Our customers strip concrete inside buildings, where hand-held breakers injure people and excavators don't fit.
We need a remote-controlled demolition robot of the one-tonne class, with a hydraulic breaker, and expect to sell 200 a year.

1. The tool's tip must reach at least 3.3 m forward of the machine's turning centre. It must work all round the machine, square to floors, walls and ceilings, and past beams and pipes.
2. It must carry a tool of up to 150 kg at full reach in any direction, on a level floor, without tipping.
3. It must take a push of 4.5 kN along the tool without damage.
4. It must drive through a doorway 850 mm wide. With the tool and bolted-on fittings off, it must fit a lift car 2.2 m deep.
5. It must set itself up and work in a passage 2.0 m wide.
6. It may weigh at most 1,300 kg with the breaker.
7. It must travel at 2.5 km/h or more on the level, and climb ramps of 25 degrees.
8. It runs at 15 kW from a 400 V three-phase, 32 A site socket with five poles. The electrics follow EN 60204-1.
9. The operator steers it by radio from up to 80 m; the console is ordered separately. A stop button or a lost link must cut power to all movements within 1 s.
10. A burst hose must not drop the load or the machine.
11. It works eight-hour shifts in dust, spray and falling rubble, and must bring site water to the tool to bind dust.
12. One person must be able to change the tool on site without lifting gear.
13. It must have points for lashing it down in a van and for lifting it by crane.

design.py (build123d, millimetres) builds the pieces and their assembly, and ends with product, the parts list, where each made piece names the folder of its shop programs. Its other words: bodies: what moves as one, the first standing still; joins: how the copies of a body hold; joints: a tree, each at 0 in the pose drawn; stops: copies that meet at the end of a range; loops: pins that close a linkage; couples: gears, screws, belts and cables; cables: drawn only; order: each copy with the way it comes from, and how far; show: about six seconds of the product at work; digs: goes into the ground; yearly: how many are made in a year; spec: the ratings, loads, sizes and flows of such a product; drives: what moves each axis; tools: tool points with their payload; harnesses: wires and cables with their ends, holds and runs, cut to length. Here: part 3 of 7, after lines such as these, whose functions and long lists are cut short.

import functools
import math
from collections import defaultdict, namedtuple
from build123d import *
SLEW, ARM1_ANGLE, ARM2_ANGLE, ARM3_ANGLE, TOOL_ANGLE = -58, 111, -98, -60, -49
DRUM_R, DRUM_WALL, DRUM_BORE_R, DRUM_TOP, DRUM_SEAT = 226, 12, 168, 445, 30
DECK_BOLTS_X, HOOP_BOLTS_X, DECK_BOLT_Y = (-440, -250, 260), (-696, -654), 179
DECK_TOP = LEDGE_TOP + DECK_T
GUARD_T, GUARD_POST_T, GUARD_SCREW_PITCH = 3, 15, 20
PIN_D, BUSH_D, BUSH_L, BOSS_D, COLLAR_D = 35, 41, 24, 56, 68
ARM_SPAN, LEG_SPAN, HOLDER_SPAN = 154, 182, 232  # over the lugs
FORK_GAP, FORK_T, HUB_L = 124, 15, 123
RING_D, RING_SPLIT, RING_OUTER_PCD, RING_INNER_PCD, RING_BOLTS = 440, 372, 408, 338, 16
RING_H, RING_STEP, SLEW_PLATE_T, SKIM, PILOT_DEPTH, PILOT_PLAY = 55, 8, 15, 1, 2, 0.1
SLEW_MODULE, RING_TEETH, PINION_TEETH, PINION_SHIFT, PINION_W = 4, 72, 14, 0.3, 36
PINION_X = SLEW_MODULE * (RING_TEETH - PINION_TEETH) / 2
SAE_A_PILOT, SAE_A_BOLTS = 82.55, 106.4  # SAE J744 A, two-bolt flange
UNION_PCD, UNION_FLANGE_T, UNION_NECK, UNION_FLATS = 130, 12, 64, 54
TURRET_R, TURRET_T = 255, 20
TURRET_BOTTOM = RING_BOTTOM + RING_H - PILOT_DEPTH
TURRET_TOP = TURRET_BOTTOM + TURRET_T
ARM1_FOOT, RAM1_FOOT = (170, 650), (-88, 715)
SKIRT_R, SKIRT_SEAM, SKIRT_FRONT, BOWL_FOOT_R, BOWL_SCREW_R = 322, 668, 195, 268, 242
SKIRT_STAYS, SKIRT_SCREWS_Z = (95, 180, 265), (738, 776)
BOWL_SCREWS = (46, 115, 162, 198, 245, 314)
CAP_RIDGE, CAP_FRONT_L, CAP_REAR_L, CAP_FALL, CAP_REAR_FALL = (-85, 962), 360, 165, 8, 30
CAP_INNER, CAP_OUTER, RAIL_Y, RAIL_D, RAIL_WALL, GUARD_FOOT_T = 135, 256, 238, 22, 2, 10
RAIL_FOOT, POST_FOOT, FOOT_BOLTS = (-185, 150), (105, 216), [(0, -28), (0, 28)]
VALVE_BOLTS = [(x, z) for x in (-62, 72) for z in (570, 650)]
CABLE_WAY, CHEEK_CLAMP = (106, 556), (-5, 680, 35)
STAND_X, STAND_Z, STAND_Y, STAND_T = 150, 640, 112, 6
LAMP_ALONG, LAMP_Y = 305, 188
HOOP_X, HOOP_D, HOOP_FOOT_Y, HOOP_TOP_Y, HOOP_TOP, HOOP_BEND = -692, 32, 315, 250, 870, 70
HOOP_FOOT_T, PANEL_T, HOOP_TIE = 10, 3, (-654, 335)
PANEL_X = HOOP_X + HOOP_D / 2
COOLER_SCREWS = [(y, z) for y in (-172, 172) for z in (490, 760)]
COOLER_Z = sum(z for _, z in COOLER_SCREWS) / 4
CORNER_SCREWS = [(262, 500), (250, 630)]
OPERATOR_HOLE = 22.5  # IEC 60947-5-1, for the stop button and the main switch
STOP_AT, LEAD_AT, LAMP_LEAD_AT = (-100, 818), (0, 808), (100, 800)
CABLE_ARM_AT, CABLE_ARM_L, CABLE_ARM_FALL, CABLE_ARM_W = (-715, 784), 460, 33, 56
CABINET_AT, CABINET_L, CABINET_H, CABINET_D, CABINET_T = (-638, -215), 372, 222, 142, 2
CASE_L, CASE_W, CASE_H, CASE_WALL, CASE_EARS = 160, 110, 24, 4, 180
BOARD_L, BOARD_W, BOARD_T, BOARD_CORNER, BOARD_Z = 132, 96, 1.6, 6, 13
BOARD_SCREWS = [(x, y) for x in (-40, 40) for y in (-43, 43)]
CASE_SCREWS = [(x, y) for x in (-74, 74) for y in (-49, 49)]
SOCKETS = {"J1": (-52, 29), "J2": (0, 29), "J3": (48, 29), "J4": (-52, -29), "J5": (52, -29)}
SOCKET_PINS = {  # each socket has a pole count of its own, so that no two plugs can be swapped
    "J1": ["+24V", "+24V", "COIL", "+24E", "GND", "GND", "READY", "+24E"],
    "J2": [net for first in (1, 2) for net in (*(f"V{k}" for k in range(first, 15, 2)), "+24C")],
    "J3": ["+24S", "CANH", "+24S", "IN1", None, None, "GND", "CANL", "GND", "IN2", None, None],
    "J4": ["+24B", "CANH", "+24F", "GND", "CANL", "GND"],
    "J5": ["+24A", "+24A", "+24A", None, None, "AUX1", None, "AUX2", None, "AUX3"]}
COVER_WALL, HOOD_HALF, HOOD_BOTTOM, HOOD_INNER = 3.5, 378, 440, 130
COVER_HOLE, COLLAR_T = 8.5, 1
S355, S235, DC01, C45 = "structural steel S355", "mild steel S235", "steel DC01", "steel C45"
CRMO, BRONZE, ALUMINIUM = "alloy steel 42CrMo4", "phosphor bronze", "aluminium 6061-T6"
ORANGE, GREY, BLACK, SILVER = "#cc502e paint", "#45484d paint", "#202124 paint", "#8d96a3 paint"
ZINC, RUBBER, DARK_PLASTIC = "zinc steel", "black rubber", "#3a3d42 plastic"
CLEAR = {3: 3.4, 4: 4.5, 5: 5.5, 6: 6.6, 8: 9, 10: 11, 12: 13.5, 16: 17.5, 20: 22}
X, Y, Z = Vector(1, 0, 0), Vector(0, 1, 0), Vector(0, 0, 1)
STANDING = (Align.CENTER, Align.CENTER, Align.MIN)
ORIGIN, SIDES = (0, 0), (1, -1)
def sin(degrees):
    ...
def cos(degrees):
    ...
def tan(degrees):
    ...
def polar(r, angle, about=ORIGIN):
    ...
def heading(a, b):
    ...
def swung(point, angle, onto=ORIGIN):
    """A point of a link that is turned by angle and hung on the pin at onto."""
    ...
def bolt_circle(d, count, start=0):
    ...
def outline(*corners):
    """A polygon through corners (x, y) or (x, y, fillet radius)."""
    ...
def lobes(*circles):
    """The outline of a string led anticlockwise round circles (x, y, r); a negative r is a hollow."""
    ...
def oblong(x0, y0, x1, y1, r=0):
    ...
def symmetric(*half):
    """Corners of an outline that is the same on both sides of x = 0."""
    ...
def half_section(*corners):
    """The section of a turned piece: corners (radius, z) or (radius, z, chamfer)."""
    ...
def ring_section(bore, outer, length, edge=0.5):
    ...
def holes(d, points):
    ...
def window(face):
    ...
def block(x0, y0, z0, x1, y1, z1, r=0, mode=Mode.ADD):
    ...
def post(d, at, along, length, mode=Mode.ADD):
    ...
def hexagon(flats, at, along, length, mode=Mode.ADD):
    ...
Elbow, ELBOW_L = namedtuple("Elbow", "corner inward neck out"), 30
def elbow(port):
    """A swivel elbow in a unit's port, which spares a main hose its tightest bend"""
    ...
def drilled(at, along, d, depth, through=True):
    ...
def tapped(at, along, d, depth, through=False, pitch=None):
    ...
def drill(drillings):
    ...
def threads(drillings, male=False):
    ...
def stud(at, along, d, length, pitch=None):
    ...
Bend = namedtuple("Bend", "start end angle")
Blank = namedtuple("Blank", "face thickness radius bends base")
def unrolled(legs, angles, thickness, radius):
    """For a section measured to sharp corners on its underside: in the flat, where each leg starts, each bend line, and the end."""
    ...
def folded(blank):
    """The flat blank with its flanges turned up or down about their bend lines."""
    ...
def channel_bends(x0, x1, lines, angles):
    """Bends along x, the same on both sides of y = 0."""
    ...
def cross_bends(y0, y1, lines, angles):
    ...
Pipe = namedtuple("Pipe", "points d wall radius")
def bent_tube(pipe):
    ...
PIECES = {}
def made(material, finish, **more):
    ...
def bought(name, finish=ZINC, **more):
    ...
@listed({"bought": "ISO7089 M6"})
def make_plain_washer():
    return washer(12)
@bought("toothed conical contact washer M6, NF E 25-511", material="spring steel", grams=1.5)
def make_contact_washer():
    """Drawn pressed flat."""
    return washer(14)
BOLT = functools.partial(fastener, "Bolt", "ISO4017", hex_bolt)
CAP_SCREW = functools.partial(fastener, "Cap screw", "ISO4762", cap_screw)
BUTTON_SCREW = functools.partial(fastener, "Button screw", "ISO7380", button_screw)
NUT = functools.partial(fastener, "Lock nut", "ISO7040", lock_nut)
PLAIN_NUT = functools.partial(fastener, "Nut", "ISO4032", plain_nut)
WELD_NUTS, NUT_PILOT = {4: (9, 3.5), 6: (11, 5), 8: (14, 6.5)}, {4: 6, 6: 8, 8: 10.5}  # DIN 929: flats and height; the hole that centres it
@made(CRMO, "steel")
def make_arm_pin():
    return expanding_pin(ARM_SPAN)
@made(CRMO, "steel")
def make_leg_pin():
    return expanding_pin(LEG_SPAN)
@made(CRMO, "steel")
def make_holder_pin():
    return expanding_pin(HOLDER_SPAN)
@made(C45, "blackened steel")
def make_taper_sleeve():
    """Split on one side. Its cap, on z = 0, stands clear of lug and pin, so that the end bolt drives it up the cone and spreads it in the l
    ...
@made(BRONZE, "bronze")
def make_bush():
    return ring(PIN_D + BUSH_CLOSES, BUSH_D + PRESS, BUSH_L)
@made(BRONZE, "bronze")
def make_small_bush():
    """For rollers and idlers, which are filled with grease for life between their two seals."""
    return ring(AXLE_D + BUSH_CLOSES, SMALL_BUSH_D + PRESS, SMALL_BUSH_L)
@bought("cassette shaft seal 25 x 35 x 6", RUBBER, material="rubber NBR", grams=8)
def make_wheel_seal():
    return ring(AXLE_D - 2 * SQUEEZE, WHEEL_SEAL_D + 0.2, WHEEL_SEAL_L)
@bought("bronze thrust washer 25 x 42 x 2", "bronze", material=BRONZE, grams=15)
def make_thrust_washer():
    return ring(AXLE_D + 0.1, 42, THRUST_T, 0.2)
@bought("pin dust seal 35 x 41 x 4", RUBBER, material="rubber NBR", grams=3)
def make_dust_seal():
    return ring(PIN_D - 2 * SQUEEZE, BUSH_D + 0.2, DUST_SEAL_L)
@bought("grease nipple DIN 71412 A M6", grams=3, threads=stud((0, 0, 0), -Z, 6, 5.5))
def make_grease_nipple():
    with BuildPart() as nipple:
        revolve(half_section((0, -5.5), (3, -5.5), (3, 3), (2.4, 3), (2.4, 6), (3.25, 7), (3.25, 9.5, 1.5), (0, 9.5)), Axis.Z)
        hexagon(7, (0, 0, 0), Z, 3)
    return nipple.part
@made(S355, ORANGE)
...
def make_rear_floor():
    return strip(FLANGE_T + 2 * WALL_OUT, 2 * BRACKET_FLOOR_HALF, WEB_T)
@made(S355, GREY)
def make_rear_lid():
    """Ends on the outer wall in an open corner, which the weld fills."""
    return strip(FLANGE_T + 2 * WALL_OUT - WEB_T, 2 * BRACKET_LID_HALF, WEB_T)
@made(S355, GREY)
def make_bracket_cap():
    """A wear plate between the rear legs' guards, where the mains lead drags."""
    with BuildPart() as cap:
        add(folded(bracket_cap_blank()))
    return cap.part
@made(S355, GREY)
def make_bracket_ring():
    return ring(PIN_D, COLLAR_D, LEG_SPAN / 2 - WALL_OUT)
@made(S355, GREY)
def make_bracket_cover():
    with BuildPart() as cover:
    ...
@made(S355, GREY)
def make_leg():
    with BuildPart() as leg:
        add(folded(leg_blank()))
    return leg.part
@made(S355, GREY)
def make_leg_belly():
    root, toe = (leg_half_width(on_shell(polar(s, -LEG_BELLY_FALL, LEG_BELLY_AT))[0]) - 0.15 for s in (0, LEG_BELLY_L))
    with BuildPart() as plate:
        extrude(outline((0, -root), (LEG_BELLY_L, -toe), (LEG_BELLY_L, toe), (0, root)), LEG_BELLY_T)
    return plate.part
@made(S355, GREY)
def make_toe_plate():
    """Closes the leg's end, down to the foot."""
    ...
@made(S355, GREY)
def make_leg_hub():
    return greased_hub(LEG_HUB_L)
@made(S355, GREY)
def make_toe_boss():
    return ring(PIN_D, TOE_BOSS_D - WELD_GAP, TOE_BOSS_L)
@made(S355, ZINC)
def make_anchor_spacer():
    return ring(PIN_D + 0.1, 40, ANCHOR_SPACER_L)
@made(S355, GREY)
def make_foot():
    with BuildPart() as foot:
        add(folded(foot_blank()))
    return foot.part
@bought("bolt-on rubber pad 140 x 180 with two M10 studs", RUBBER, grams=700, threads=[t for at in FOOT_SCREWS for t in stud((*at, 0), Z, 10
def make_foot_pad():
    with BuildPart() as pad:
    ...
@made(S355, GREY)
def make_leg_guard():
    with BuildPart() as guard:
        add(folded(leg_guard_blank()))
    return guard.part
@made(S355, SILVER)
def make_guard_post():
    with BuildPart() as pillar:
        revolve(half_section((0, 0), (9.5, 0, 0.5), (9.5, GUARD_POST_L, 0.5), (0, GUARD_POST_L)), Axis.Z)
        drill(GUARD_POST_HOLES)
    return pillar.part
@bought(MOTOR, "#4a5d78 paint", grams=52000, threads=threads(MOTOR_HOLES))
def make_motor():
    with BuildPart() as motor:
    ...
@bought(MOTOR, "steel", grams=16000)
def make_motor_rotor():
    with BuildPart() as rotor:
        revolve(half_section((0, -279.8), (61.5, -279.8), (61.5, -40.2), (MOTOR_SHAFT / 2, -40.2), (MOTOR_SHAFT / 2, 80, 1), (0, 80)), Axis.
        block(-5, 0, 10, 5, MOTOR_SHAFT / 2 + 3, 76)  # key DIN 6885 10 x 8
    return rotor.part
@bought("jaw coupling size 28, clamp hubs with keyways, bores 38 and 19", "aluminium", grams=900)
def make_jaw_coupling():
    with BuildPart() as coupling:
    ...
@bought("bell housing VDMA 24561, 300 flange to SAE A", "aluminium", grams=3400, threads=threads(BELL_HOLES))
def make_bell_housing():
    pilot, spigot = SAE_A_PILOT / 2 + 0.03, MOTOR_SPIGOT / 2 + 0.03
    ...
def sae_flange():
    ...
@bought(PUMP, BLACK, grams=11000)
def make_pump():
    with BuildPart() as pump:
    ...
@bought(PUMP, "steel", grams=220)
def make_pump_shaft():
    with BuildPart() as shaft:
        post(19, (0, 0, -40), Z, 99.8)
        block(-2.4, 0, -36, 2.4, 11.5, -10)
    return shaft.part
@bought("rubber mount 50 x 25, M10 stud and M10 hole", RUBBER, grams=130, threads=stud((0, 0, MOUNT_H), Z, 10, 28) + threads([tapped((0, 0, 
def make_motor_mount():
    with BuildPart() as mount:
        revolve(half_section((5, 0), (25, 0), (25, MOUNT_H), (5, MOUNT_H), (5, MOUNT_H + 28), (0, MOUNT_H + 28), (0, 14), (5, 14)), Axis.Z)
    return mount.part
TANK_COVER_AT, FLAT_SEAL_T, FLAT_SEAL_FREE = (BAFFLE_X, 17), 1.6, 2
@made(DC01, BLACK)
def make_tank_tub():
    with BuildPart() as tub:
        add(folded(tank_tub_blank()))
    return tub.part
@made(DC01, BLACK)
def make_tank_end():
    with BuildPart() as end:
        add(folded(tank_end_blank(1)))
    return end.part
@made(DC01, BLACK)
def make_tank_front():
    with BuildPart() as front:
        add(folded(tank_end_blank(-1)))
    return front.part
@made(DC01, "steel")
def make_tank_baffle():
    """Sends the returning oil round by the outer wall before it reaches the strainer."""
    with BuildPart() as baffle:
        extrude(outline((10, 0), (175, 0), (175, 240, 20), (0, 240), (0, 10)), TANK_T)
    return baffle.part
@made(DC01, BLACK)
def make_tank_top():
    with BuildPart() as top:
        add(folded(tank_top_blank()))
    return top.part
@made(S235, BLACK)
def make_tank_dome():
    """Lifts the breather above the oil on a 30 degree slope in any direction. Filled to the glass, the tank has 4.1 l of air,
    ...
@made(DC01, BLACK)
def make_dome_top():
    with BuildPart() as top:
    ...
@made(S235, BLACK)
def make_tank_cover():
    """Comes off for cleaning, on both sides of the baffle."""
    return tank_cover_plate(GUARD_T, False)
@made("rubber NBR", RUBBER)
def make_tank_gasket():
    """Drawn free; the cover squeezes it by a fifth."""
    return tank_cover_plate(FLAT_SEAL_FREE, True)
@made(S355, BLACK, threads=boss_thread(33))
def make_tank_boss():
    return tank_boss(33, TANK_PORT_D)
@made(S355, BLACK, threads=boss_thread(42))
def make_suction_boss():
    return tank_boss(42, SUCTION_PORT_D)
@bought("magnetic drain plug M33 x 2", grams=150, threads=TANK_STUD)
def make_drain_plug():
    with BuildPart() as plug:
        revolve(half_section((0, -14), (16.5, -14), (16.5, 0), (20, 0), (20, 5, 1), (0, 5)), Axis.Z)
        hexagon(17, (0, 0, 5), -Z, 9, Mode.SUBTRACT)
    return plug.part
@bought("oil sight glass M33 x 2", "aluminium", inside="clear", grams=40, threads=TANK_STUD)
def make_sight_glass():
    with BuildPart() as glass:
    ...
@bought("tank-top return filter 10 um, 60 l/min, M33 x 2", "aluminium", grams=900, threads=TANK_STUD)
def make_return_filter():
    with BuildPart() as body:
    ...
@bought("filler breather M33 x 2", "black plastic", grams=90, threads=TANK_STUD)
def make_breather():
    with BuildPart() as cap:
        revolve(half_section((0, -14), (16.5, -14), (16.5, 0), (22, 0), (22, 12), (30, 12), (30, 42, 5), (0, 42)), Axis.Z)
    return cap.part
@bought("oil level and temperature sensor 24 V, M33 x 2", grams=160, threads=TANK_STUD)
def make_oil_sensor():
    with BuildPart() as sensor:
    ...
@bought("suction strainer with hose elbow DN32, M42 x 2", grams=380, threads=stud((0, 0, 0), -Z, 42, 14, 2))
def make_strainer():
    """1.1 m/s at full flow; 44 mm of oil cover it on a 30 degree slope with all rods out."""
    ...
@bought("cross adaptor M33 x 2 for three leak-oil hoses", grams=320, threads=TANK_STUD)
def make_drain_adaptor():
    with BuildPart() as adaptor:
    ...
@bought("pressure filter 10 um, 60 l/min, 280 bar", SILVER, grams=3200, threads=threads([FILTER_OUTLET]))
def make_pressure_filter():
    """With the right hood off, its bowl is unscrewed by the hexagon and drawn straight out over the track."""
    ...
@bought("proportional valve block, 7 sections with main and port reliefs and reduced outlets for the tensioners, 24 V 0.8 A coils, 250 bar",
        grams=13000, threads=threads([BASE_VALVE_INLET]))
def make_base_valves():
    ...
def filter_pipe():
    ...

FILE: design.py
@made(S235, ZINC)
def make_filter_pipe():
    """From the pressure filter round the corner to the base valves"""
    return bent_tube(filter_pipe())


COOLER_HOLES = [tapped((*at, 0), Z, 8, 16) for at in COOLER_SCREWS]
COOLER_PORTS, FAN_SOCKET = [(-70, 494, 76), (15, 758, 76)], (0, 625, 129)


@bought("oil cooler 5 kW with fan 24 V 60 W", "aluminium", grams=7500, threads=threads(COOLER_HOLES))
def make_cooler():
    middle = COOLER_Z
    with BuildPart() as cooler:
        block(-184, middle - 150, 0, 184, middle + 150, 60, 6)
        with Locations((0, middle, 0)):
            with GridLocations(0, 14, 1, 18):  # air passages of the core
                Box(290, 7, 120, mode=Mode.SUBTRACT)
        revolve(Pos(0, middle) * ring_section(226, 236, 52).moved(Pos(0, 0, 59)), Axis((0, middle, 0), Z))
        post(90, (0, middle, 59), Z, 70)
        with Locations((0, middle, 104)):
            with PolarLocations(79, 6):
                Box(72, 8, 6)
        for at in COOLER_PORTS:
            hexagon(27, at, -Z, 18)
        drill(COOLER_HOLES)
    return cooler.part


# ======== Slew drive

def involute_tooth(teeth, shift, root, tip, backlash):
    """One tooth on the x axis (or one gap of an inside gear), 20 degrees."""
    pitch = SLEW_MODULE * teeth / 2
    base = pitch * cos(20)

    def flank(r):
        angle = math.acos(min(base / r, 1))
        half = (SLEW_MODULE * (math.pi / 2 + 2 * shift * tan(20)) - backlash) / (2 * pitch) + tan(20) - math.radians(20) - math.tan(angle) + angle
        return polar(r, math.degrees(half))

    start = max(root, base)
    points = [flank(start + (tip - start) * (k / 5) ** 1.5) for k in range(6)]
    other = [(x, -y) for x, y in points]
    foot = polar(root - 1, heading(ORIGIN, points[0]))
    edges = [Edge.make_spline([Vector(p) for p in other]), Edge.make_three_point_arc(other[-1], (tip, 0), points[-1]), Edge.make_spline([Vector(p) for p in points[::-1]])]
    return Face(Wire(edges + Wire.make_polygon([points[0], foot, (foot[0], -foot[1]), other[0]], close=False).edges()))


SLEW_RING = "four-point ball slewing ring 440 x 55, inside teeth m4 z72"
RACE_H, RING_COUNTERBORE = RING_H - RING_STEP, 17
RING_HOLES = [tapped((*at, RACE_H), -Z, 12, 26) for at in RING_INNER_BOLTS]
RACE_NIPPLES = [tapped((0, side * RING_D / 2, RACE_H / 2), Y * -side, 6, 8) for side in SIDES]  # to the raceway; reached with a hood off
TOOTH_NIPPLES = [polar(SLEW_MODULE * (RING_TEETH + 1) / 2, 360 * gap / RING_TEETH - SLEW) for gap in (7, 12)]  # over an odd and an even gap, so that every tooth of the pinion spreads the grease


@bought(SLEW_RING, "blackened steel", grams=13000, threads=threads(RACE_NIPPLES))
def make_slew_outer_ring():
    with BuildPart() as race:
        revolve(ring_section(RING_SPLIT + 0.1, RING_D, RACE_H, 1), Axis.Z)
        with Locations(*((*at, RACE_H) for at in RING_OUTER_BOLTS)):
            CounterBoreHole(CLEAR[12] / 2, 10, RING_COUNTERBORE)
        drill(RACE_NIPPLES)
    return race.part


@bought(SLEW_RING, "blackened steel", grams=14000, threads=threads(RING_HOLES))
def make_slew_inner_ring():
    pitch = SLEW_MODULE * (RING_TEETH / 2 + PINION_SHIFT)
    tips = pitch - 0.8 * SLEW_MODULE
    with BuildPart() as race:
        with BuildSketch():
            Circle(RING_SPLIT / 2)
            Circle(tips, mode=Mode.SUBTRACT)
            with PolarLocations(0, RING_TEETH, -SLEW):
                window(involute_tooth(RING_TEETH, PINION_SHIFT, tips - 0.5, pitch + 1.25 * SLEW_MODULE, -0.3))
        extrude(amount=RACE_H)
        drill(RING_HOLES)
    return race.part


SPLINES, PINION_BORE, SPLINE_D, SPLINE_W, PINION_BACKLASH = 6, 26, 32, 6, 0.2  # ISO 14, 6 x 26 x 32: 50 MPa on the flanks at the crossover pressure


@made("case-hardening steel 16MnCr5", "steel")
def make_pinion():
    pitch = SLEW_MODULE * (PINION_TEETH / 2 + PINION_SHIFT)
    root = pitch - 1.25 * SLEW_MODULE
    with BuildPart() as pinion:
        with BuildSketch():
            Circle(root)
            with PolarLocations(0, PINION_TEETH):
                add(involute_tooth(PINION_TEETH, PINION_SHIFT, root, pitch + SLEW_MODULE, PINION_BACKLASH))
            holes(PINION_BORE, [ORIGIN])
            with PolarLocations(0, SPLINES):
                window(oblong(0, -SPLINE_W / 2, SPLINE_D / 2, SPLINE_W / 2))
        extrude(amount=PINION_W)
    return pinion.part


DRUM_FACE, OUTER_SEAT, INNER_SEAT = (DRUM_BORE_R - 4, DRUM_R), (RING_SPLIT / 2 - 2, (RING_D + PILOT_PLAY) / 2), (136, (RING_SPLIT + PILOT_PLAY) / 2)  # radii
SLEW_MOTOR_PILOT, UNION_PILOT, SLEW_JIG_HOLES = 82.6, 72, bolt_circle(220, 4, 45)
SLEW_MOTOR_BOLTS, UNION_BOLTS = bolt_circle(SAE_A_BOLTS, 2, 90), bolt_circle(UNION_PCD, 4, 45)


def ring_seat(radii, z, depth):
    revolve(Plane.XZ * oblong(radii[0], z, radii[1], z + depth), Axis.Z, mode=Mode.SUBTRACT)


@made(S355, GREY)
def make_slew_plate():
    """Closes the greased room of the gears from below. Both seats are machined and left bare; the pilots of ring, motor and union are cut in one set-up.
    Motor and union are screwed to it from below, through the belly hatch; its jig holes drain the room."""
    with BuildPart() as plate:
        with BuildSketch():
            Circle(DRUM_R)
            holes(CLEAR[12], RING_OUTER_BOLTS)
            holes(12, [(PINION_X + x, y) for x, y in SLEW_MOTOR_BOLTS])
            holes(SLEW_MOTOR_PILOT, [(PINION_X, 0)])
            holes(UNION_PILOT, [ORIGIN])
            holes(8, UNION_BOLTS)
            holes(CLEAR[6], SLEW_JIG_HOLES)
        extrude(amount=SLEW_PLATE_T)
        ring_seat(DRUM_FACE, 0, SKIM)
        ring_seat(OUTER_SEAT, SLEW_PLATE_T, -PILOT_DEPTH)
    return plate.part


SLEW_MOTOR = "orbital hydraulic motor 160 cm3, 400 Nm, with spring-applied brake and its shuttle valve, SAE A, splined shaft in taper roller bearings"
CROSSOVER_AT, CROSSOVER_T, CROSSOVER_SCREWS = Pos(40, 0, -150) * Location(Plane.YZ), 28, [(0, -21), (0, 21)]
CROSSOVER_PORTS, SLEW_MOTOR_DRAIN = [(x, 0, CROSSOVER_T + 10) for x in (-18, 18)], (-22, 52, -130)
SLEW_MOTOR_HOLES = [tapped((CROSSOVER_AT * Pos(at)).position, -X, 8, 14) for at in CROSSOVER_SCREWS]
SLEW_FLANGE_T, SLEW_CM3, CROSSOVER_BAR = 16, 160, 160
SLEW_TORQUE = SLEW_CM3 * CROSSOVER_BAR / (20 * math.pi) * 0.9 * RING_TEETH / PINION_TEETH * 0.95  # N m at the ring, after the losses in motor and mesh
PINION_SEAT, SLEW_JOURNAL = SLEW_PLATE_T - PILOT_DEPTH + RING_STEP, 38

@bought(SLEW_MOTOR, BLACK, grams=8500, threads=threads(SLEW_MOTOR_HOLES))
def make_slew_motor():
    with BuildPart() as motor:
        extrude(Rot(0, 0, 90) * sae_flange(), -SLEW_FLANGE_T)
        post(SAE_A_PILOT, (0, 0, 0), Z, 6)
        block(-44, -42, -185, 40, 42, -SLEW_FLANGE_T, 20)
        hexagon(17, SLEW_MOTOR_DRAIN, -Y, 16)
        post(SLEW_JOURNAL + 0.1, (0, 0, 6), -Z, 66, Mode.SUBTRACT)
        drill(SLEW_MOTOR_HOLES + [drilled((*at, 0), -Z, CLEAR[12], SLEW_FLANGE_T) for at in SLEW_MOTOR_BOLTS])
    return motor.part


@bought(f"flange-on dual crossover relief valve {CROSSOVER_BAR} bar for orbital motors", grams=800)
def make_crossover_valve():
    """Holds the motor to its rating, driving or driven: the swinging arm runs out against 2.1 kNm, with 14.6 kN on the teeth; the brake sets after it."""
    with BuildPart() as valve:
        block(-32, -30, 0, 32, 30, CROSSOVER_T, 3)
        for side, at in zip(SIDES, CROSSOVER_PORTS):
            hexagon(17, at, -Z, 10)
            hexagon(19, (side * 32, 0, CROSSOVER_T / 2), X * side, 16)
        drill([drilled((*at, 0), Z, CLEAR[8], CROSSOVER_T) for at in CROSSOVER_SCREWS])
    return valve.part


SLEW_SHAFT_HOLES = [tapped((0, 0, PINION_SEAT + PINION_W - 1), -Z, 8, 18)]


@bought(SLEW_MOTOR, "steel", grams=880, threads=threads(SLEW_SHAFT_HOLES))
def make_slew_shaft():
    r, end = PINION_BORE / 2 - 0.01, PINION_SEAT + PINION_W - 1
    with BuildPart() as shaft:
        revolve(half_section((0, -59.8), (SLEW_JOURNAL / 2, -59.8), (SLEW_JOURNAL / 2, PINION_SEAT), (r, PINION_SEAT), (r, end, 1), (0, end)), Axis.Z)
        with BuildSketch(Plane.XY.offset(PINION_SEAT)):
            with PolarLocations(0, SPLINES):
                add(oblong(8, 0.01 - SPLINE_W / 2, SPLINE_D / 2 - 0.2, SPLINE_W / 2 - 0.01))
        extrude(amount=PINION_W - 2)
        drill(SLEW_SHAFT_HOLES)
    return shaft.part


@made(S355, ZINC)
def make_pinion_washer():
    with BuildPart() as washer:
        with BuildSketch():
            Circle(19)
            holes(CLEAR[8], [ORIGIN])
        extrude(amount=GUARD_T)
    return washer.part


UNION = "rotary union, 3 oil passages 250 bar, with 6-way slip ring 24 V 12 A"
UNION_DROP, UNION_HEAD = 100, 200
UNION_MAINS = [Elbow((0, side * 72, z), Y * -side, 24, out) for side, z, out in ((1, -82, X), (-1, -82, X), (-1, -38, -X))]  # pressure in, return in, return out
UNION_SIGNAL, UNION_LOWER_SOCKET = (0, 68, -38), (-62, 0, -80)
UNION_PIPES = {"pressure": PRESSURE_PIPE, "return": RETURN_PIPE, "signal": SIGNAL_PIPE}
UNION_OUTLETS = {line: pipe_port(pipe, (-UNION_FLATS / 2, 0, UNION_HEAD - z), X) for (line, pipe), z in zip(UNION_PIPES.items(), (88, 48, 14))}
UNION_UPPER_SOCKET = (UNION_FLATS / 2, 0, UNION_HEAD - 88)


@bought(UNION, grams=4000)
def make_union_stator():
    with BuildPart() as stator:
        revolve(half_section((0, -UNION_DROP), (54, -UNION_DROP, 3), (54, 0, 1), (UNION_PILOT / 2 - 0.03, 0), (UNION_PILOT / 2 - 0.03, 5, 0.5),
                             (UNION_NECK / 2 + 0.05, 5), (UNION_NECK / 2 + 0.05, -78), (38, -78), (38, -88), (0, -88)), Axis.Z)
        with BuildSketch():
            RectangleRounded(112, 112, 10)
            holes(UNION_PILOT, [ORIGIN])
            holes(CLEAR[8], UNION_BOLTS)
        extrude(amount=-UNION_FLANGE_T)
        for main in UNION_MAINS:
            elbow(main)
        hexagon(17, UNION_SIGNAL, -Y, 20)
        post(16, UNION_LOWER_SOCKET, X, 14)
    return stator.part


@bought(UNION, "steel", grams=3000, threads=threads(UNION_OUTLETS.values()))
def make_union_rotor():
    with BuildPart() as rotor:
        post(UNION_NECK, (0, 0, -87.8), Z, UNION_HEAD + 87.8)
        post(75.8, (0, 0, -87.8), Z, 9.6)
        for side in SIDES:  # flats, by which the turret turns it
            block(side * UNION_FLATS / 2, -40, TURRET_BOTTOM - DRUM_TOP - 5, side * 40, 40, UNION_HEAD, mode=Mode.SUBTRACT)
        drill(UNION_OUTLETS.values())
    return rotor.part


UNION_COLLAR_T, UNION_COLLAR_SCREWS = 5, [(x, y) for x in (-34, 34) for y in (-36, 36)]


def union_collar(thickness, play):
    with BuildPart() as collar:
        with BuildSketch():
            RectangleRounded(88, 92, 10)
            with BuildSketch(mode=Mode.SUBTRACT):
                Circle((UNION_NECK + play) / 2)
                Rectangle(UNION_FLATS + play, 2 * UNION_NECK, mode=Mode.INTERSECT)
            holes(CLEAR[6], UNION_COLLAR_SCREWS)
        extrude(amount=thickness)
    return collar.part


@made(S355, ZINC)
def make_union_collar():
    """Shuts the turret plate's window, and turns the union by its flats, so that the pipes carry no torque. It centres itself on the rotor before it is screwed down."""
    return union_collar(UNION_COLLAR_T, 0.2)


@made("rubber NBR", RUBBER)
def make_union_gasket():
    """Keeps grit and water out of the gears. Drawn free: it is stretched over the rotor, and the collar squeezes it by a fifth."""
    return union_collar(FLAT_SEAL_FREE, -0.8)


# ======== Turret

@made(S355, BLACK)
def make_turret_plate():
    """The seat and pilot of the inner ring are machined after welding, and left bare."""
    with BuildPart() as plate:
        with BuildSketch():
            Circle(TURRET_R)
            window(oblong(200, -FORK_GAP / 2, 2 * TURRET_R, FORK_GAP / 2, 8))  # for the toe of arm 1
            window(oblong(218, -90, 2 * TURRET_R, 90, 8))  # and its pin
            RectangleRounded(UNION_FLATS + 2, UNION_NECK + 4, 12, mode=Mode.SUBTRACT)  # for the union, under its collar
            holes(CLEAR[12], RING_INNER_BOLTS)
            holes(8, [foot * Pos(at) for side in SIDES for foot in guard_feet(side) for at in FOOT_BOLTS])
            holes(6, [polar(BOWL_SCREW_R, angle) for angle in BOWL_SCREWS] + UNION_COLLAR_SCREWS + TOOTH_NIPPLES)
        extrude(amount=TURRET_T)
        ring_seat(INNER_SEAT, 0, PILOT_DEPTH)
    return plate.part


@made(S355, BLACK)
def make_cheek():
    with BuildPart() as cheek:
        with BuildSketch():
            add(lobes((-205, TURRET_TOP, 0), (212, TURRET_TOP, 0), (*ARM1_FOOT, 52), (*RAM1_FOOT, 50)))
            holes(PIN_D, [ARM1_FOOT])
            holes(BOSS_D, [RAM1_FOOT])
            holes(10, VALVE_BOLTS)
            holes(8, clamp_screws(CHEEK_CLAMP))
            window(outline((-168, TURRET_TOP + 12, 14), (-80, TURRET_TOP + 12, 22), (-80, 636, 22), (-146, 636, 22)))  # pipe way
            holes(30, [CABLE_WAY])  # cable way
        extrude(amount=FORK_T)
    return cheek.part


STAND_SCREWS = [(STAND_X, STAND_Z + side * CASE_EARS / 2) for side in SIDES]


@made(S355, BLACK)
def make_turret_stand():
    """Carries the controller on the right, the grease pump on the left."""
    with BuildPart() as stand:
        with BuildSketch():
            add(outline((STAND_X - 14, TURRET_TOP), (STAND_X + 58, TURRET_TOP), (STAND_X + 58, STAND_Z + 60, 20), (STAND_X + 14, STAND_Z + 102, 8), (STAND_X - 30, STAND_Z + 102, 8), (STAND_X - 30, STAND_Z - 40, 10)))
            with Locations((ARM1_FOOT[0] + 30, ARM1_FOOT[1])):
                SlotCenterToCenter(60, 50, mode=Mode.SUBTRACT)  # lets the foot pin through
            holes(6, STAND_SCREWS)
        extrude(amount=STAND_T)
    return stand.part


STAY_W, STAY_T, STAY_FOOT, STAY_KNEE, STAY_RISE = 40, 5, 215, 250, 69
STAY_R = math.sqrt(SKIRT_R ** 2 - (STAY_W / 2) ** 2)


def skirt_stay_blank():
    slant = (STAY_R - STAY_KNEE) / cos(STAY_RISE)
    knee = TURRET_TOP + slant * sin(STAY_RISE)
    angles = [STAY_RISE, 90 - STAY_RISE]
    starts, lines, end = unrolled([STAY_KNEE - STAY_FOOT, slant, SKIRT_SCREWS_Z[1] + 14 - knee], angles, STAY_T, 2 * STAY_T)
    with BuildSketch() as flat:
        add(oblong(0, -STAY_W / 2, end, STAY_W / 2, 4))
        holes(NUT_PILOT[8], [(starts[2] + z - knee, 0) for z in SKIRT_SCREWS_Z])
    return Blank(flat.face(), STAY_T, 2 * STAY_T, cross_bends(-STAY_W / 2, STAY_W / 2, lines, angles), (5, 0))


@made(S355, BLACK)
def make_skirt_stay():
    with BuildPart() as stay:
        add(folded(skirt_stay_blank()))
    return stay.part


BAND_T, BAND_ARC = 2, 254
BAND_TOP = [(-340, 815), (-275, 815, 150), (-170, 852, 150), (75, 780, 120), (215, 690)]
BAND_HOLES = [drilled((*polar(SKIRT_R - 2, angle), z), Vector(polar(1, angle)), CLEAR[8], 6) for angle in SKIRT_STAYS for z in SKIRT_SCREWS_Z]


def skirt_band(thickness):
    with BuildPart() as band:
        revolve(Rot(0, 0, 180 - BAND_ARC / 2) * (Plane.XZ * oblong(SKIRT_R, SKIRT_SEAM, SKIRT_R + thickness, 900)), Axis.Z, BAND_ARC)
        extrude(Plane.XZ * outline(*BAND_TOP, (215, 950), (-340, 950)), 2 * SKIRT_R, both=True, mode=Mode.SUBTRACT)
        drill(BAND_HOLES)
    return band.part


@made(DC01, "#3a3d42 paint")
def make_skirt_band():
    return skirt_band(BAND_T)


BOWL_TOP = SKIRT_SEAM + 6
BOWL_FLARE = heading((TURRET_BOTTOM - COVER_WALL, BOWL_FOOT_R), (BOWL_TOP, SKIRT_R - 1))


def bowl_section(wall, top):
    foot = BOWL_FOOT_R - wall * tan(45 - BOWL_FLARE / 2)
    floor = TURRET_BOTTOM - COVER_WALL + wall
    return Plane.XZ * outline((0, floor), (foot, floor, 16 - wall), (foot + (top - floor) * tan(BOWL_FLARE), top), (0, top))


BOWL_HOLE_R = RING_D / 2 + 8
BOWL_HOLES = [drilled((*polar(BOWL_SCREW_R, angle), TURRET_BOTTOM - COVER_WALL), Z, COVER_HOLE, COVER_WALL) for angle in BOWL_SCREWS]


@made("ASA", DARK_PLASTIC)
def make_skirt_bowl():
    with BuildPart() as bowl:
        revolve(bowl_section(0, BOWL_TOP), Axis.Z)
        revolve(bowl_section(COVER_WALL, BOWL_TOP), Axis.Z, mode=Mode.SUBTRACT)
        post(2 * BOWL_HOLE_R, (0, 0, 0), Z, BOWL_TOP, Mode.SUBTRACT)
        split(bisect_by=Plane.YZ.offset(SKIRT_FRONT), keep=Keep.BOTTOM)
        drill(BOWL_HOLES)
    return bowl.part


def under_cap(x, drop=0):
    fall = CAP_FALL if x > CAP_RIDGE[0] else CAP_REAR_FALL
    return CAP_RIDGE[1] - abs(x - CAP_RIDGE[0]) * tan(fall) - drop / cos(fall)


GUARD_BASE = TURRET_TOP + GUARD_FOOT_T


def guard_feet(side):
    return [Pos(x, side * y) * Rot(0, 0, heading(ORIGIN, (x, side * y))) for x, y in (RAIL_FOOT, POST_FOOT)]


@made(S355, BLACK)
def make_guard_foot():
    with BuildPart() as foot:
        with BuildSketch():
            SlotOverall(84, 30, rotation=90)
            holes(CLEAR[8], [ORIGIN, *FOOT_BOLTS])
        extrude(amount=GUARD_FOOT_T)
    return foot.part


def rail_pipe(side):
    y, r, foot = side * RAIL_Y, RAIL_D / 2, (RAIL_FOOT[0], side * RAIL_FOOT[1])
    ridge = polar(r / cos((CAP_FALL + CAP_REAR_FALL) / 2), (CAP_REAR_FALL - CAP_FALL) / 2 - 90, CAP_RIDGE)
    return Pipe([(*foot, GUARD_BASE), (*foot, under_cap(foot[0], r)), (ridge[0], y, ridge[1]), (268, y, under_cap(268, r)), (282, y, 765), (POST_FOOT[0] - 12, y, 765)], RAIL_D, RAIL_WALL, 2 * RAIL_D)


@made(S355, BLACK)
def make_left_rail():
    return bent_tube(rail_pipe(1))


@made(S355, BLACK)
def make_right_rail():
    return bent_tube(rail_pipe(-1))


POST_L = under_cap(POST_FOOT[0]) - GUARD_BASE


@made(S355, BLACK)
def make_cap_post():
    with BuildPart() as tube:
        with BuildSketch():
            Circle(RAIL_D / 2)
            Circle(RAIL_D / 2 - RAIL_WALL, mode=Mode.SUBTRACT)
        extrude(amount=POST_L + RAIL_D)
        split(bisect_by=Plane(Pos(0, 0, POST_L) * Rot(0, CAP_FALL, 0)), keep=Keep.BOTTOM)
    return tube.part


def turret_cap_blank(side):
    """x runs back from the front edge, over the ridge."""
    angles = [-CAP_FALL - CAP_REAR_FALL]
    _, lines, end = unrolled([CAP_FRONT_L, CAP_REAR_L], angles, GUARD_T, 2 * GUARD_T)
    inner, outer = -side * CAP_INNER, -side * CAP_OUTER
    with BuildSketch() as flat:
        add(outline((0, inner, 15), (end, inner, 12), (end - 25, outer, 75), (0, outer, 25)))
        holes(CLEAR[8], [(CAP_FRONT_L - LAMP_ALONG, -side * LAMP_Y)])
    return Blank(flat.face(), GUARD_T, 2 * GUARD_T, cross_bends(inner, outer, lines, angles), (150, -side * LAMP_Y))


@made(S235, "#3a3d42 paint")
def make_left_cap():
    with BuildPart() as cap:
        add(folded(turret_cap_blank(1)))
    return cap.part


@made(S235, "#3a3d42 paint")
def make_right_cap():
    with BuildPart() as cap:
        add(folded(turret_cap_blank(-1)))
    return cap.part


LAMP_HOLES, LAMP_SOCKET = [tapped((0, 0, 0), -Z, 8, 15)], (-38, 0, -40)


@bought("LED work light 24 V 20 W", BLACK, inside="clear", grams=600, threads=threads(LAMP_HOLES))
def make_work_light():
    with BuildPart() as lamp:
        post(24, (0, 0, 0), -Z, 26)
        extrude(Plane.YZ.offset(-26) * oblong(-36, -112, 36, -24, 14), 62)
        with Locations((-32, 0, -68)):
            with GridLocations(0, 12, 1, 5):
                Box(12, 4, 70)
        extrude(Plane.YZ.offset(32) * oblong(-30, -106, 30, -30, 10), 4, mode=Mode.SUBTRACT)
        drill(LAMP_HOLES)
    return lamp.part


TURRET_SECTIONS = [615 + 45 * k for k in range(6)]
VALVE_REAR, VALVE_FRONT, VALVE_EAR_T = -45, 55, 15
# The block is cross-drilled to two faces. Rear ports from the bottom: arm 3 B and a plugged gauge port, tilt B and water, arm 1 A and B;
# front ports: arm 2 B and A, arm 3 A and tool return, tilt A and tool pressure
TURRET_VALVE_SOCKET, PRESSURE_SOCKET = (VALVE_FRONT, -180, 772), (VALVE_FRONT + 25, -182, 568)
VALVE_PORTS = [[(VALVE_REAR - 6 if k < 3 else VALVE_FRONT + 6, y, z) for y in ((-116, -154) if k < 2 else (-146, -182) if k == 2 else (-106, -144))] for k, z in enumerate(TURRET_SECTIONS)]
VALVE_INLETS = {line: pipe_port(pipe, (VALVE_REAR, *at), X) for (line, pipe), at in zip(UNION_PIPES.items(), ((-121, 560), (-158, 577), (-108, 585)))}
LONG_NECK = -VALVE_REAR - UNION_FLATS / 2  # brings the union's fittings level with those of the valve block
WATER_INLET = (VALVE_REAR - 6, -146, TURRET_SECTIONS[-1])
VALVE_CAVITIES = [tapped((VALVE_REAR, y, z), X, 20, 22, pitch=1.5) for z in TURRET_SECTIONS[3:] for y in (-110, -146, -182) if (y, z) != WATER_INLET[1:]]


@bought("proportional valve manifold, 5 spools with port reliefs, 8 cavities for counterbalance valves, water valve and pressure sensor, 24 V 0.8 A coils, 250 bar",
        "#55595f paint", grams=17000, threads=threads([*VALVE_CAVITIES, *VALVE_INLETS.values()]))
def make_turret_valves():
    face = -ARM_SPAN / 2
    with BuildPart() as valves:
        block(-76, face - VALVE_EAR_T, 552, 86, face, 668)
        block(VALVE_REAR + 3, -197, 545, VALVE_FRONT - 3, face - VALVE_EAR_T, 865, 4)
        block(VALVE_REAR, -200, 545, VALVE_FRONT, face - VALVE_EAR_T, 592, 4)
        for z in TURRET_SECTIONS:
            block(VALVE_REAR, -200, z - 21, VALVE_FRONT, face - VALVE_EAR_T, z + 21, 4)
            for x in (-18, 28):
                post(36, (x, -200, z), -Y, 36)
        for at in sum(VALVE_PORTS, [WATER_INLET]):
            hexagon(19, at, X * -math.copysign(1, at[0]), 8)
        post(20, PRESSURE_SOCKET, -X, 30)
        drill([drilled((x, face, z), -Y, CLEAR[10], VALVE_EAR_T) for x, z in VALVE_BOLTS] + [*VALVE_CAVITIES, *VALVE_INLETS.values()])
    return valves.part


def union_pipe(line):
    """A U from the union's rotor through the right cheek to the valve block, which turn as one"""
    pipe, high, (_, y, z) = UNION_PIPES[line], DRUM_TOP - SKIM + UNION_OUTLETS[line].at.Z, VALVE_INLETS[line].at
    seat = VALVE_REAR - FITTINGS[pipe.d].seat
    back = seat - PIPE_END_L - pipe.radius
    return pipe._replace(points=[(seat, 0, high), (back, 0, high), (back, y, z), (seat, y, z)])


@made(S235, ZINC)
def make_pressure_pipe():
    return bent_tube(union_pipe("pressure"))


@made(S235, ZINC)
def make_return_pipe():
    return bent_tube(union_pipe("return"))


@made(S235, ZINC)
def make_signal_pipe():
    return bent_tube(union_pipe("signal"))


@bought("counterbalance valve cartridge M20 x 1.5, seated, set to 300 bar, pilot ratio 3:1, 60 l/min", grams=160, threads=stud((0, 0, 0), -Z, 20, 20, 1.5))
def make_counterbalance_valve():
    """One lies between the spool and each end of the arm's four cylinders, and opens only on pressure in the other line"""
    with BuildPart() as cartridge:
        post(20, (0, 0, 0), -Z, 20)
        hexagon(22, (0, 0, 0), Z, 16)
        hexagon(13, (0, 0, 16), Z, 5)
        post(8, (0, 0, 21), Z, 6)
    return cartridge.part


WATER_D, WATER_TAP_AT, WATER_TAP_WAY = 16, (-330, -70, 885), (-1, 0.3, 0.25)


@bought("water ball valve 3/8 with lever and hose tails", "#b02a22 paint", material="brass", grams=160)
def make_water_tap():
    with BuildPart() as tap:
        hexagon(24, (0, 0, -20), Z, 40)
        post(10, (0, 0, 0), X, 24)
        block(22, -7, -8, 26, 7, 75, 1.5)
        post(WATER_D, (0, 0, -20), Z, 40, Mode.SUBTRACT)
    return tap.part


CASE_EAR_T = 5
CASE_BOLTS = [(side * CASE_EARS / 2, 0) for side in SIDES]
GREASE_SOCKET, GREASE_OUTLET = (-45, 0, 66), (-15, -48, 14)


@bought("automatic grease pump 24 V 25 W, 0.5 l", BLACK, grams=2200)
def make_grease_pump():
    with BuildPart() as pump:
        block(-100, -20, 0, 100, 20, CASE_EAR_T, 6)
        block(-76, -38, 0, 0, 38, GREASE_SOCKET[2], 8)
        post(62, (0, 0, 36), X, 76)
        hexagon(19, GREASE_OUTLET, Y, 12)
        drill([drilled((*at, 0), Z, CLEAR[6], CASE_EAR_T) for at in CASE_BOLTS])
    return pump.part


# ======== Rear hoop, grille and cable arm

HOOP_BOTTOM = DECK_TOP + HOOP_FOOT_T
HOOP_LEAN = heading((HOOP_BOTTOM, HOOP_TOP_Y), (HOOP_TOP, HOOP_FOOT_Y))
HOOP_CORNERS = symmetric((HOOP_FOOT_Y, HOOP_BOTTOM + HOOP_D / 2 * sin(HOOP_LEAN)), (HOOP_TOP_Y, HOOP_TOP))
HOOP_PIPE = Pipe([(*corner, 0) for corner in HOOP_CORNERS], HOOP_D, 2.5, HOOP_BEND)


@made(S235, "#6a6e74 paint")
def make_hoop():
    return bent_tube(HOOP_PIPE)


@made(S355, GREY)
def make_hoop_foot():
    """Reaches in to the baseplate's corner, so that a knock on the hoop doesn't bend the deck."""
    with BuildPart() as foot:
        with BuildSketch():
            add(oblong(HOOP_X - 21, DECK_BOLT_Y - 15, -639, HOOP_FOOT_Y + 36, 8))
            holes(CLEAR[8], [HOOP_TIE, *((x, DECK_BOLT_Y) for x in HOOP_BOLTS_X)])
            holes(CLEAR[8], [(HOOP_X, HOOP_FOOT_Y)])  # vent
        extrude(amount=HOOP_FOOT_T)
    return foot.part


TOP_COVER_SCREWS, TOP_COVER_Z = [(-58, 815), (58, 815)], 838
TOP_COVER_HALF, TOP_COVER_LEVEL, TOP_COVER_SLOPE, TOP_COVER_FALL, COVER_CAP_AT, COVER_CAP_D = HOOD_INNER - 2, 148, 196, 37, (82, 0), 90
COVER_STAY_T, COVER_BAR_W, COVER_BAR_SCREWS = 4, 16, [(8, -112), (8, 112)]


@made(S235, BLACK)
def make_rear_panel():
    with BuildPart() as panel:
        with BuildSketch():
            add(outline(*symmetric((HOOP_FOOT_Y + 2, HOOP_BOTTOM), (HOOP_TOP_Y + 2, HOOP_TOP + 2, HOOP_BEND))))
            window(oblong(-155, 495, 155, 755, 25))
            holes(CLEAR[8], COOLER_SCREWS)
            holes(CLEAR[6], TOP_COVER_SCREWS + [(side * y, z) for y, z in CORNER_SCREWS for side in SIDES])
            holes(20.5, [LEAD_AT, LAMP_LEAD_AT])
            holes(OPERATOR_HOLE, [STOP_AT])
        extrude(amount=PANEL_T)
    return panel.part


GRILLE_T, GRILLE_PITCH, GRILLE_SLOTS = 2, 13, 19


@made(DC01, "#b9604f paint")
def make_grille():
    middle = COOLER_Z
    with BuildPart() as grille:
        with BuildSketch():
            with Locations((0, middle)):
                RectangleRounded(380, 304, 26)
            for row in range(GRILLE_SLOTS):
                up = (row - GRILLE_SLOTS // 2) * GRILLE_PITCH
                with Locations(*((y, middle + up) for y in (-102, 0, 102) if y or abs(up) > 55)):  # the middle stays whole, over the fan's hub
                    SlotOverall(94, 6, mode=Mode.SUBTRACT)
            holes(CLEAR[8], COOLER_SCREWS)
        extrude(amount=GRILLE_T)
    return grille.part


@made(S235, "#b9604f paint")
def make_grille_boss():
    """Stands out from the grille's whole middle."""
    with BuildPart() as boss:
        with BuildSketch():
            RectangleRounded(100, 110, 22)
        extrude(amount=8)
    return boss.part


CABLE_ARM_BOLTS, CABLE_CLAMPS, BEACON_ALONG, LUG_T = [(16, 22), (52, 22)], (120, 425), 185, 5  # along it, above its underside


def on_cable_arm(along, above):
    return swung((along, -above), 180 + CABLE_ARM_FALL, CABLE_ARM_AT)


@made(S235, "#6a6e74 paint")
def make_cable_arm_lug():
    with BuildPart() as lug:
        with BuildSketch():
            add(outline((PANEL_X, 782), (PANEL_X, HOOP_TOP - HOOP_D / 2), (-735, HOOP_TOP - HOOP_D / 2, 15), (*on_cable_arm(70, 44), 10), (*on_cable_arm(70, 2), 10), (*on_cable_arm(0, 2), 10)))
            holes(CLEAR[8], [on_cable_arm(*at) for at in CABLE_ARM_BOLTS])
        extrude(amount=LUG_T)
    return lug.part


def cable_arm_blank():
    (_, wall), lines, edge = unrolled([CABLE_ARM_W / 2, 44], [90], GUARD_T, GUARD_T)
    half = [(0, edge, 5), (230, edge), (CABLE_ARM_L, edge - 22, 5)]
    with BuildSketch() as flat:
        add(outline(*half, *((c[0], -c[1], *c[2:]) for c in reversed(half))))
        holes(CLEAR[8], [(x, side * (wall + up)) for x, up in CABLE_ARM_BOLTS for side in SIDES] + [(x, 0) for x in (*CABLE_CLAMPS, BEACON_ALONG)])
        with Locations((275, 0), (360, 0)):
            SlotOverall(56, 18, mode=Mode.SUBTRACT)
    return Blank(flat.face(), GUARD_T, GUARD_T, channel_bends(0, CABLE_ARM_L, lines, [90]), (30, 0))


@made(S235, GREY)
def make_cable_arm():
    with BuildPart() as arm:
        add(folded(cable_arm_blank()))
    return arm.part


LEAD_D, SMALL_LEAD_D, LEAD_ABOVE = 14, 6.4, 32


@bought("cable clamp 14 with M8 stud", "black plastic", grams=50, threads=stud((0, 0, 0), -Z, 8, 14))
def make_cable_clamp():
    with BuildPart() as clamp:
        block(-14, -17, 0, 14, 17, LEAD_ABOVE + 16, 4)
        post(8, (0, 0, 0), -Z, 14)
        post(LEAD_D, (-14, 0, LEAD_ABOVE), X, 28, Mode.SUBTRACT)
    return clamp.part


@bought("LED warning lamp 24 V 5 W with M8 stud", "#ff5a1e plastic", grams=180, threads=stud((0, 0, 0), -Z, 8, 14))
def make_warning_lamp():
    with BuildPart() as lamp:
        revolve(Plane.XZ * outline((0, -14), (4, -14), (4, 0), (42, 0), (42, 12), (38, 12), (36, 46, 18), (0, 46)), Axis.Z)
    return lamp.part


@bought("industrial plug 400 V 32 A, 3P+N+PE, IEC 60309, with ribbed ring and hinged cap", "#ee6a3a plastic", material="PA6", grams=420)
def make_plug():
    with BuildPart() as plug:
        revolve(half_section((0, 0), (18, 0, 2), (20, 35), (25, 40), (28, 105), (35, 105, 3), (35, 135, 3), (30, 135), (30, 200),
                             (36, 200, 3), (36, 222, 3), (28, 222), (28, 256), (25, 256), (25, 218), (0, 218)), Axis.Z)
        for at in bolt_circle(32, 5):
            post(6, (*at, 218), Z, 34)
        for at in bolt_circle(70, 12, 15):
            post(5, (*at, 109), Z, 22)
        block(28, -6, 112, 47, 6, 128)  # hinge
        post(68, (40, 0, 84), X, 12)  # the cap, folded back
        post(60, (48, 0, 84), X, 4, Mode.SUBTRACT)
    return plug.part


PANEL_STUD = stud((0, 0, 0), -Z, 20, 13, 1.5)


def gland(bore):
    with BuildPart() as body:
        revolve(half_section((0, -13), (10, -13), (10, 0), (12, 0), (12, 24, 3), (0, 24)), Axis.Z)
        hexagon(25, (0, 0, 0), Z, 6)
        post(bore, (0, 0, -13), Z, 37, Mode.SUBTRACT)
    return body.part


@bought("cable gland M20 x 1.5 for 14 mm", "black plastic", grams=20, threads=PANEL_STUD)
def make_power_gland():
    return gland(LEAD_D)


@bought("cable gland M20 x 1.5 for 8.5 mm", "black plastic", grams=20, threads=PANEL_STUD)
def make_control_gland():
    return gland(8.7)


@bought("cable gland M20 x 1.5 for 6.5 mm", "black plastic", grams=20, threads=PANEL_STUD)
def make_small_cable_gland():
    return gland(SMALL_LEAD_D + 0.2)


STOP_BACK = 38


@bought("emergency stop switch 24 V 3 A, two break contacts, mushroom head, M22 x 1.5", "#c8201a plastic", grams=70, threads=stud((0, 0, 0), -Z, 22, 13, 1.5))
def make_stop_button():
    with BuildPart() as button:
        revolve(Plane.XZ * outline((0, -STOP_BACK), (9, -STOP_BACK), (9, -13), (11, -13), (11, 0), (16, 0), (16, 10), (10, 10), (10, 20), (20, 20), (20, 34, 8), (0, 34)), Axis.Z)
    return button.part


@bought("ring nut for the stop button, M22 x 1.5", "black plastic", grams=4, threads=threads([tapped((0, 0, 0), Z, 22, 8, pitch=1.5)]))
def make_button_nut():
    with BuildPart() as nut:
        hexagon(28, (0, 0, 0), Z, 8)
        post(22, (0, 0, 0), Z, 8, Mode.SUBTRACT)
    return nut.part


# ======== Cabinet: x from its rear end, y up from its middle, z out from its back

CABINET_LIP, END_LIP, LID_T, GASKET_T, GASKET_FREE = 24, 14, 2, 2, 3
SWITCH_AT = (58, 72)  # along it, from its back
CABINET_GLANDS = {"mains": (48, -20), "motor": (242, -71), "control": (350, -60), "stop": (207, 71), "radio": (280, -84)}
RAIL_SCREWS = [(90, 0), (345, 0)]
EARTH_STUD, MOTOR_STUD, SUPPLY_STUD, CHASSIS_STUD = (40, -79), (104, -79), (325, -88), (80, -55)  # one for each protective conductor, EN 60204-1
KEEPERS_X = (52, CABINET_L - 52)
KEEPER_Y, KEEPER_SCREWS = 10 - CABINET_H / 2, [(-20, 0), (20, 0)]
LID_BOTTOM = KEEPER_Y + 6
LID_EDGE = CABINET_H / 2 - 15
LID_SCREWS = [(x, LID_EDGE) for x in KEEPERS_X]


def cabinet_blank():
    (_, wall, lip), lines, edge = unrolled([CABINET_H / 2, CABINET_D, CABINET_LIP], [90, 90], CABINET_T, CABINET_T)
    screws = lip + CABINET_H / 2 - LID_EDGE
    with BuildSketch() as flat:
        add(oblong(0, -edge, CABINET_L, edge))
        holes(20.5, CABINET_GLANDS.values())
        holes(OPERATOR_HOLE, [(SWITCH_AT[0], wall + SWITCH_AT[1])])
        holes(CLEAR[8], [(x, -wall - z) for x, z in CABINET_BOLTS])
        holes(CLEAR[6], [EARTH_STUD, MOTOR_STUD, SUPPLY_STUD, CHASSIS_STUD])
        holes(NUT_PILOT[4], RAIL_SCREWS + [(x, screws) for x in KEEPERS_X] + [(x + dx, -lip - CABINET_H / 2 - KEEPER_Y) for x in KEEPERS_X for dx, _ in KEEPER_SCREWS])
    return Blank(flat.face(), CABINET_T, CABINET_T, channel_bends(0, CABINET_L, lines, [90, 90]), (200, 40))


@made(DC01, "#b9bcc0 paint")
def make_cabinet():
    with BuildPart() as cabinet:
        add(folded(cabinet_blank()))
    return cabinet.part


def cabinet_end_blank():
    """Its lip closes the rim between the cabinet's lips, so that the gasket has a seat all round."""
    inset, lip = CABINET_T + 0.15, CABINET_H / 2 - CABINET_LIP - 0.15
    _, (line,), edge = unrolled([CABINET_D, END_LIP], [90], CABINET_T, CABINET_T)
    wide, deep = CABINET_H / 2 - inset, CABINET_D - inset
    flat = outline(*symmetric((wide, inset, CABINET_T), (wide, deep, CABINET_T), (lip + 2, deep), (lip + 2, deep - 4), (lip, deep - 4), (lip, edge)))
    return Blank(flat, CABINET_T, CABINET_T, [Bend((-lip, line), (lip, line), 90)], (0, 50))


@made(DC01, "#b9bcc0 paint")
def make_cabinet_end():
    with BuildPart() as end:
        add(folded(cabinet_end_blank()))
    return end.part


@made("foam", RUBBER)
def make_lid_gasket():
    """Closed-cell EPDM, drawn free; the lid squeezes it by a third."""
    with BuildPart() as gasket:
        with BuildSketch():
            add(oblong(0, LID_BOTTOM, CABINET_L, CABINET_H / 2 - 4, 4))
            window(oblong(END_LIP, CABINET_LIP - CABINET_H / 2, CABINET_L - END_LIP, CABINET_H / 2 - CABINET_LIP, 4))
            holes(CLEAR[4], LID_SCREWS)
        extrude(amount=GASKET_FREE)
    return gasket.part


@made(DC01, "#b9bcc0 paint")
def make_cabinet_lid():
    with BuildPart() as lid:
        with BuildSketch():
            add(oblong(0, LID_BOTTOM, CABINET_L, CABINET_H / 2 - 2, 4))
            holes(CLEAR[4], LID_SCREWS)
        extrude(amount=LID_T)
    return lid.part


def keeper_plate(top, thickness):
    with BuildPart() as keeper:
        with BuildSketch():
            add(oblong(-30, -8, 30, top, 3))
            holes(CLEAR[4], KEEPER_SCREWS)
        extrude(amount=thickness)
    return keeper.part


@made(DC01, ZINC)
def make_lid_keeper():
    return keeper_plate(44, LID_T)


@made(S235, ZINC)
def make_keeper_spacer():
    return keeper_plate(LID_BOTTOM - KEEPER_Y, GASKET_T + LID_T)


DIN_W, DIN_H = 35, 7.5  # EN 60715


@bought("DIN rail 35 x 7.5 x 270", grams=90)
def make_din_rail():
    half = [(12.5, 1), (12.5, DIN_H), (DIN_W / 2, DIN_H), (DIN_W / 2, DIN_H - 1), (13.5, DIN_H - 1), (13.5, 0)]
    with BuildPart() as rail:
        extrude(Plane.YZ.offset(RAIL_SCREWS[0][0] - 10) * outline(*symmetric(*half)), 270)
        drill([drilled((*at, 0), Z, CLEAR[4], 1) for at in RAIL_SCREWS])
    return rail.part


DEVICE_HALF = 42


def rail_device(width, depth):
    with BuildPart() as device:
        block(-width / 2, -DEVICE_HALF, DIN_H - 3, width / 2, DEVICE_HALF, depth - 14, 2)
        block(-width / 2, -23, depth - 14, width / 2, 23, depth, 2)
        block(-width / 2, -DIN_W / 2, 0, width / 2, DIN_W / 2, DIN_H, mode=Mode.SUBTRACT)
    return device.part


@bought("motor circuit breaker switch 400 V 32 A, rail clip", "#d5d6d2 plastic", grams=380)
def make_motor_breaker():
    return rail_device(45, 92)


@bought("contactor 400 V 32 A, coil 24 V 6 W, with mirror contact, rail clip", "#d5d6d2 plastic", grams=540)
def make_contactor():
    return rail_device(45, 100)


@bought("soft starter 400 V 15 kW with phase-sequence monitor, 24 V start input and ready contact, rail clip", "#5b6068 plastic", grams=650)
def make_soft_starter():
    return rail_device(54, 118)


@bought("safety relay 24 V 2 W, two two-channel stop inputs with cross-fault and feedback monitoring, monitored reset, contacts 8 A, rail clip", "#e3c21c plastic", grams=180)
def make_safety_relay():
    return rail_device(22.5, 114)


@bought("fused power supply 400 V to 24 V 15 A, each of its three outputs limited to 8 A, rail clip", "aluminium", grams=1000)
def make_power_supply():
    return rail_device(60, 122)


MAIN_SWITCH, SWITCH_BODY = "reversing main switch 1-0-2, 3-pole 400 V 40 A, with lockable handle", 46


@bought(MAIN_SWITCH, "black plastic", grams=180, threads=stud((0, 0, 0), Z, 22, 13, 1.5))
def make_main_switch():
    with BuildPart() as switch:
        block(-20, -26, -SWITCH_BODY, 20, 26, 0, 3)
        post(22, (0, 0, 0), Z, 13)
    return switch.part


@bought("handle for the main switch, M22 x 1.5", "#c8201a plastic", grams=60, threads=threads([tapped((0, 0, 0), Z, 22, 13, pitch=1.5)]))
def make_switch_handle():
    with BuildPart() as handle:
        revolve(half_section((11, 0), (32, 0), (32, 16, 4), (0, 16), (0, 13), (11, 13)), Axis.Z)
        block(-28, -6, 16, 28, 6, 36, 4)
    return handle.part


# ======== Controllers

CASE_POCKET, CASE_LEDGE, CASE_CORNER = (BOARD_L / 2 + 2, CASE_W / 2 - CASE_WALL), 39, 7
CASE_HOLES = [*(tapped((*at, BOARD_Z), -Z, 3, 8) for at in BOARD_SCREWS), *(tapped((*at, CASE_H), -Z, 4, 10) for at in CASE_SCREWS),
              *(drilled((*at, CASE_EAR_T), -Z, CLEAR[6], CASE_EAR_T) for at in CASE_BOLTS)]
CASE_OVERALL = CASE_EARS + 16


@made(ALUMINIUM, "aluminium")
def make_controller_case():
    x, y = CASE_POCKET
    with BuildPart() as case:
        Box(CASE_OVERALL, CASE_W, CASE_EAR_T, align=STANDING)
        Box(CASE_L, CASE_W, CASE_H, align=STANDING)
        block(-x, -y, BOARD_Z, x, y, CASE_H, CASE_CORNER, Mode.SUBTRACT)
        block(-x, -CASE_LEDGE, CASE_WALL, x, CASE_LEDGE, CASE_H, CASE_CORNER, Mode.SUBTRACT)
        drill(CASE_HOLES)
    return case.part


@made("FR4", "green")
def make_control_board():
    with BuildPart() as board:
        with BuildSketch():
            RectangleRounded(BOARD_L, BOARD_W, BOARD_CORNER)
            holes(3.2, BOARD_SCREWS)
        extrude(amount=BOARD_T)
    return board.part


def socket_window(ways):
    return 1.5 * ways + 8, 16


CASE_GASKET_T, PLUG_BOOT_H = 1.4, 12
CASE_LID_TOP = CASE_H + CASE_GASKET_T + LID_T


def window_stopper(ways, height):
    """Its skirt is squeezed into a window of the lid, round the board's socket, and its flange lies on the lid."""
    wide, high = socket_window(ways)
    with BuildPart() as stopper:
        for grow, depth in ((4, 2), (0, height), (1, -LID_T)):
            with BuildSketch():
                RectangleRounded(wide + grow, high + grow, 1.5)
            extrude(amount=depth)
    return stopper.part

@functools.cache
def sealed_plug(ways):
    make = functools.cache(lambda: window_stopper(ways, PLUG_BOOT_H))
    make.title = f"Sealed plug {ways}"
    PIECES[make.title] = {"bought": f"overmoulded Micro-Fit plug 2x{ways // 2} with sealing skirt, IP67", "finish": RUBBER, "material": "rubber EPDM"}
    return make


@bought("rubber blanking plug for a 20 x 16 opening", RUBBER, material="rubber EPDM", grams=2)
def make_blanking_plug():
    """Both controllers have the same board; the turret's takes its supply at J4, and its J1 is spare."""
    return window_stopper(len(SOCKET_PINS["J1"]), 3)


@made("foam", RUBBER)
def make_controller_gasket():
    """Closed-cell EPDM, drawn free; the lid squeezes it by 30 per cent"""
    x, y = CASE_POCKET
    with BuildPart() as gasket:
        with BuildSketch():
            RectangleRounded(CASE_L, CASE_W, 2)
            window(oblong(-x, -y, x, y, CASE_CORNER))
            holes(CLEAR[4], CASE_SCREWS)
        extrude(amount=2)
    return gasket.part


@made("aluminium 5052-H32", "aluminium")
def make_controller_lid():
    """Each window is shut by its plug."""
    with BuildPart() as lid:
        with BuildSketch():
            RectangleRounded(CASE_L, CASE_W, 2)
            holes(CLEAR[4], CASE_SCREWS)
            for ref, at in SOCKETS.items():
                with Locations(at):
                    RectangleRounded(*socket_window(len(SOCKET_PINS[ref])), 1.5, mode=Mode.SUBTRACT)
        extrude(amount=LID_T)
    return lid.part
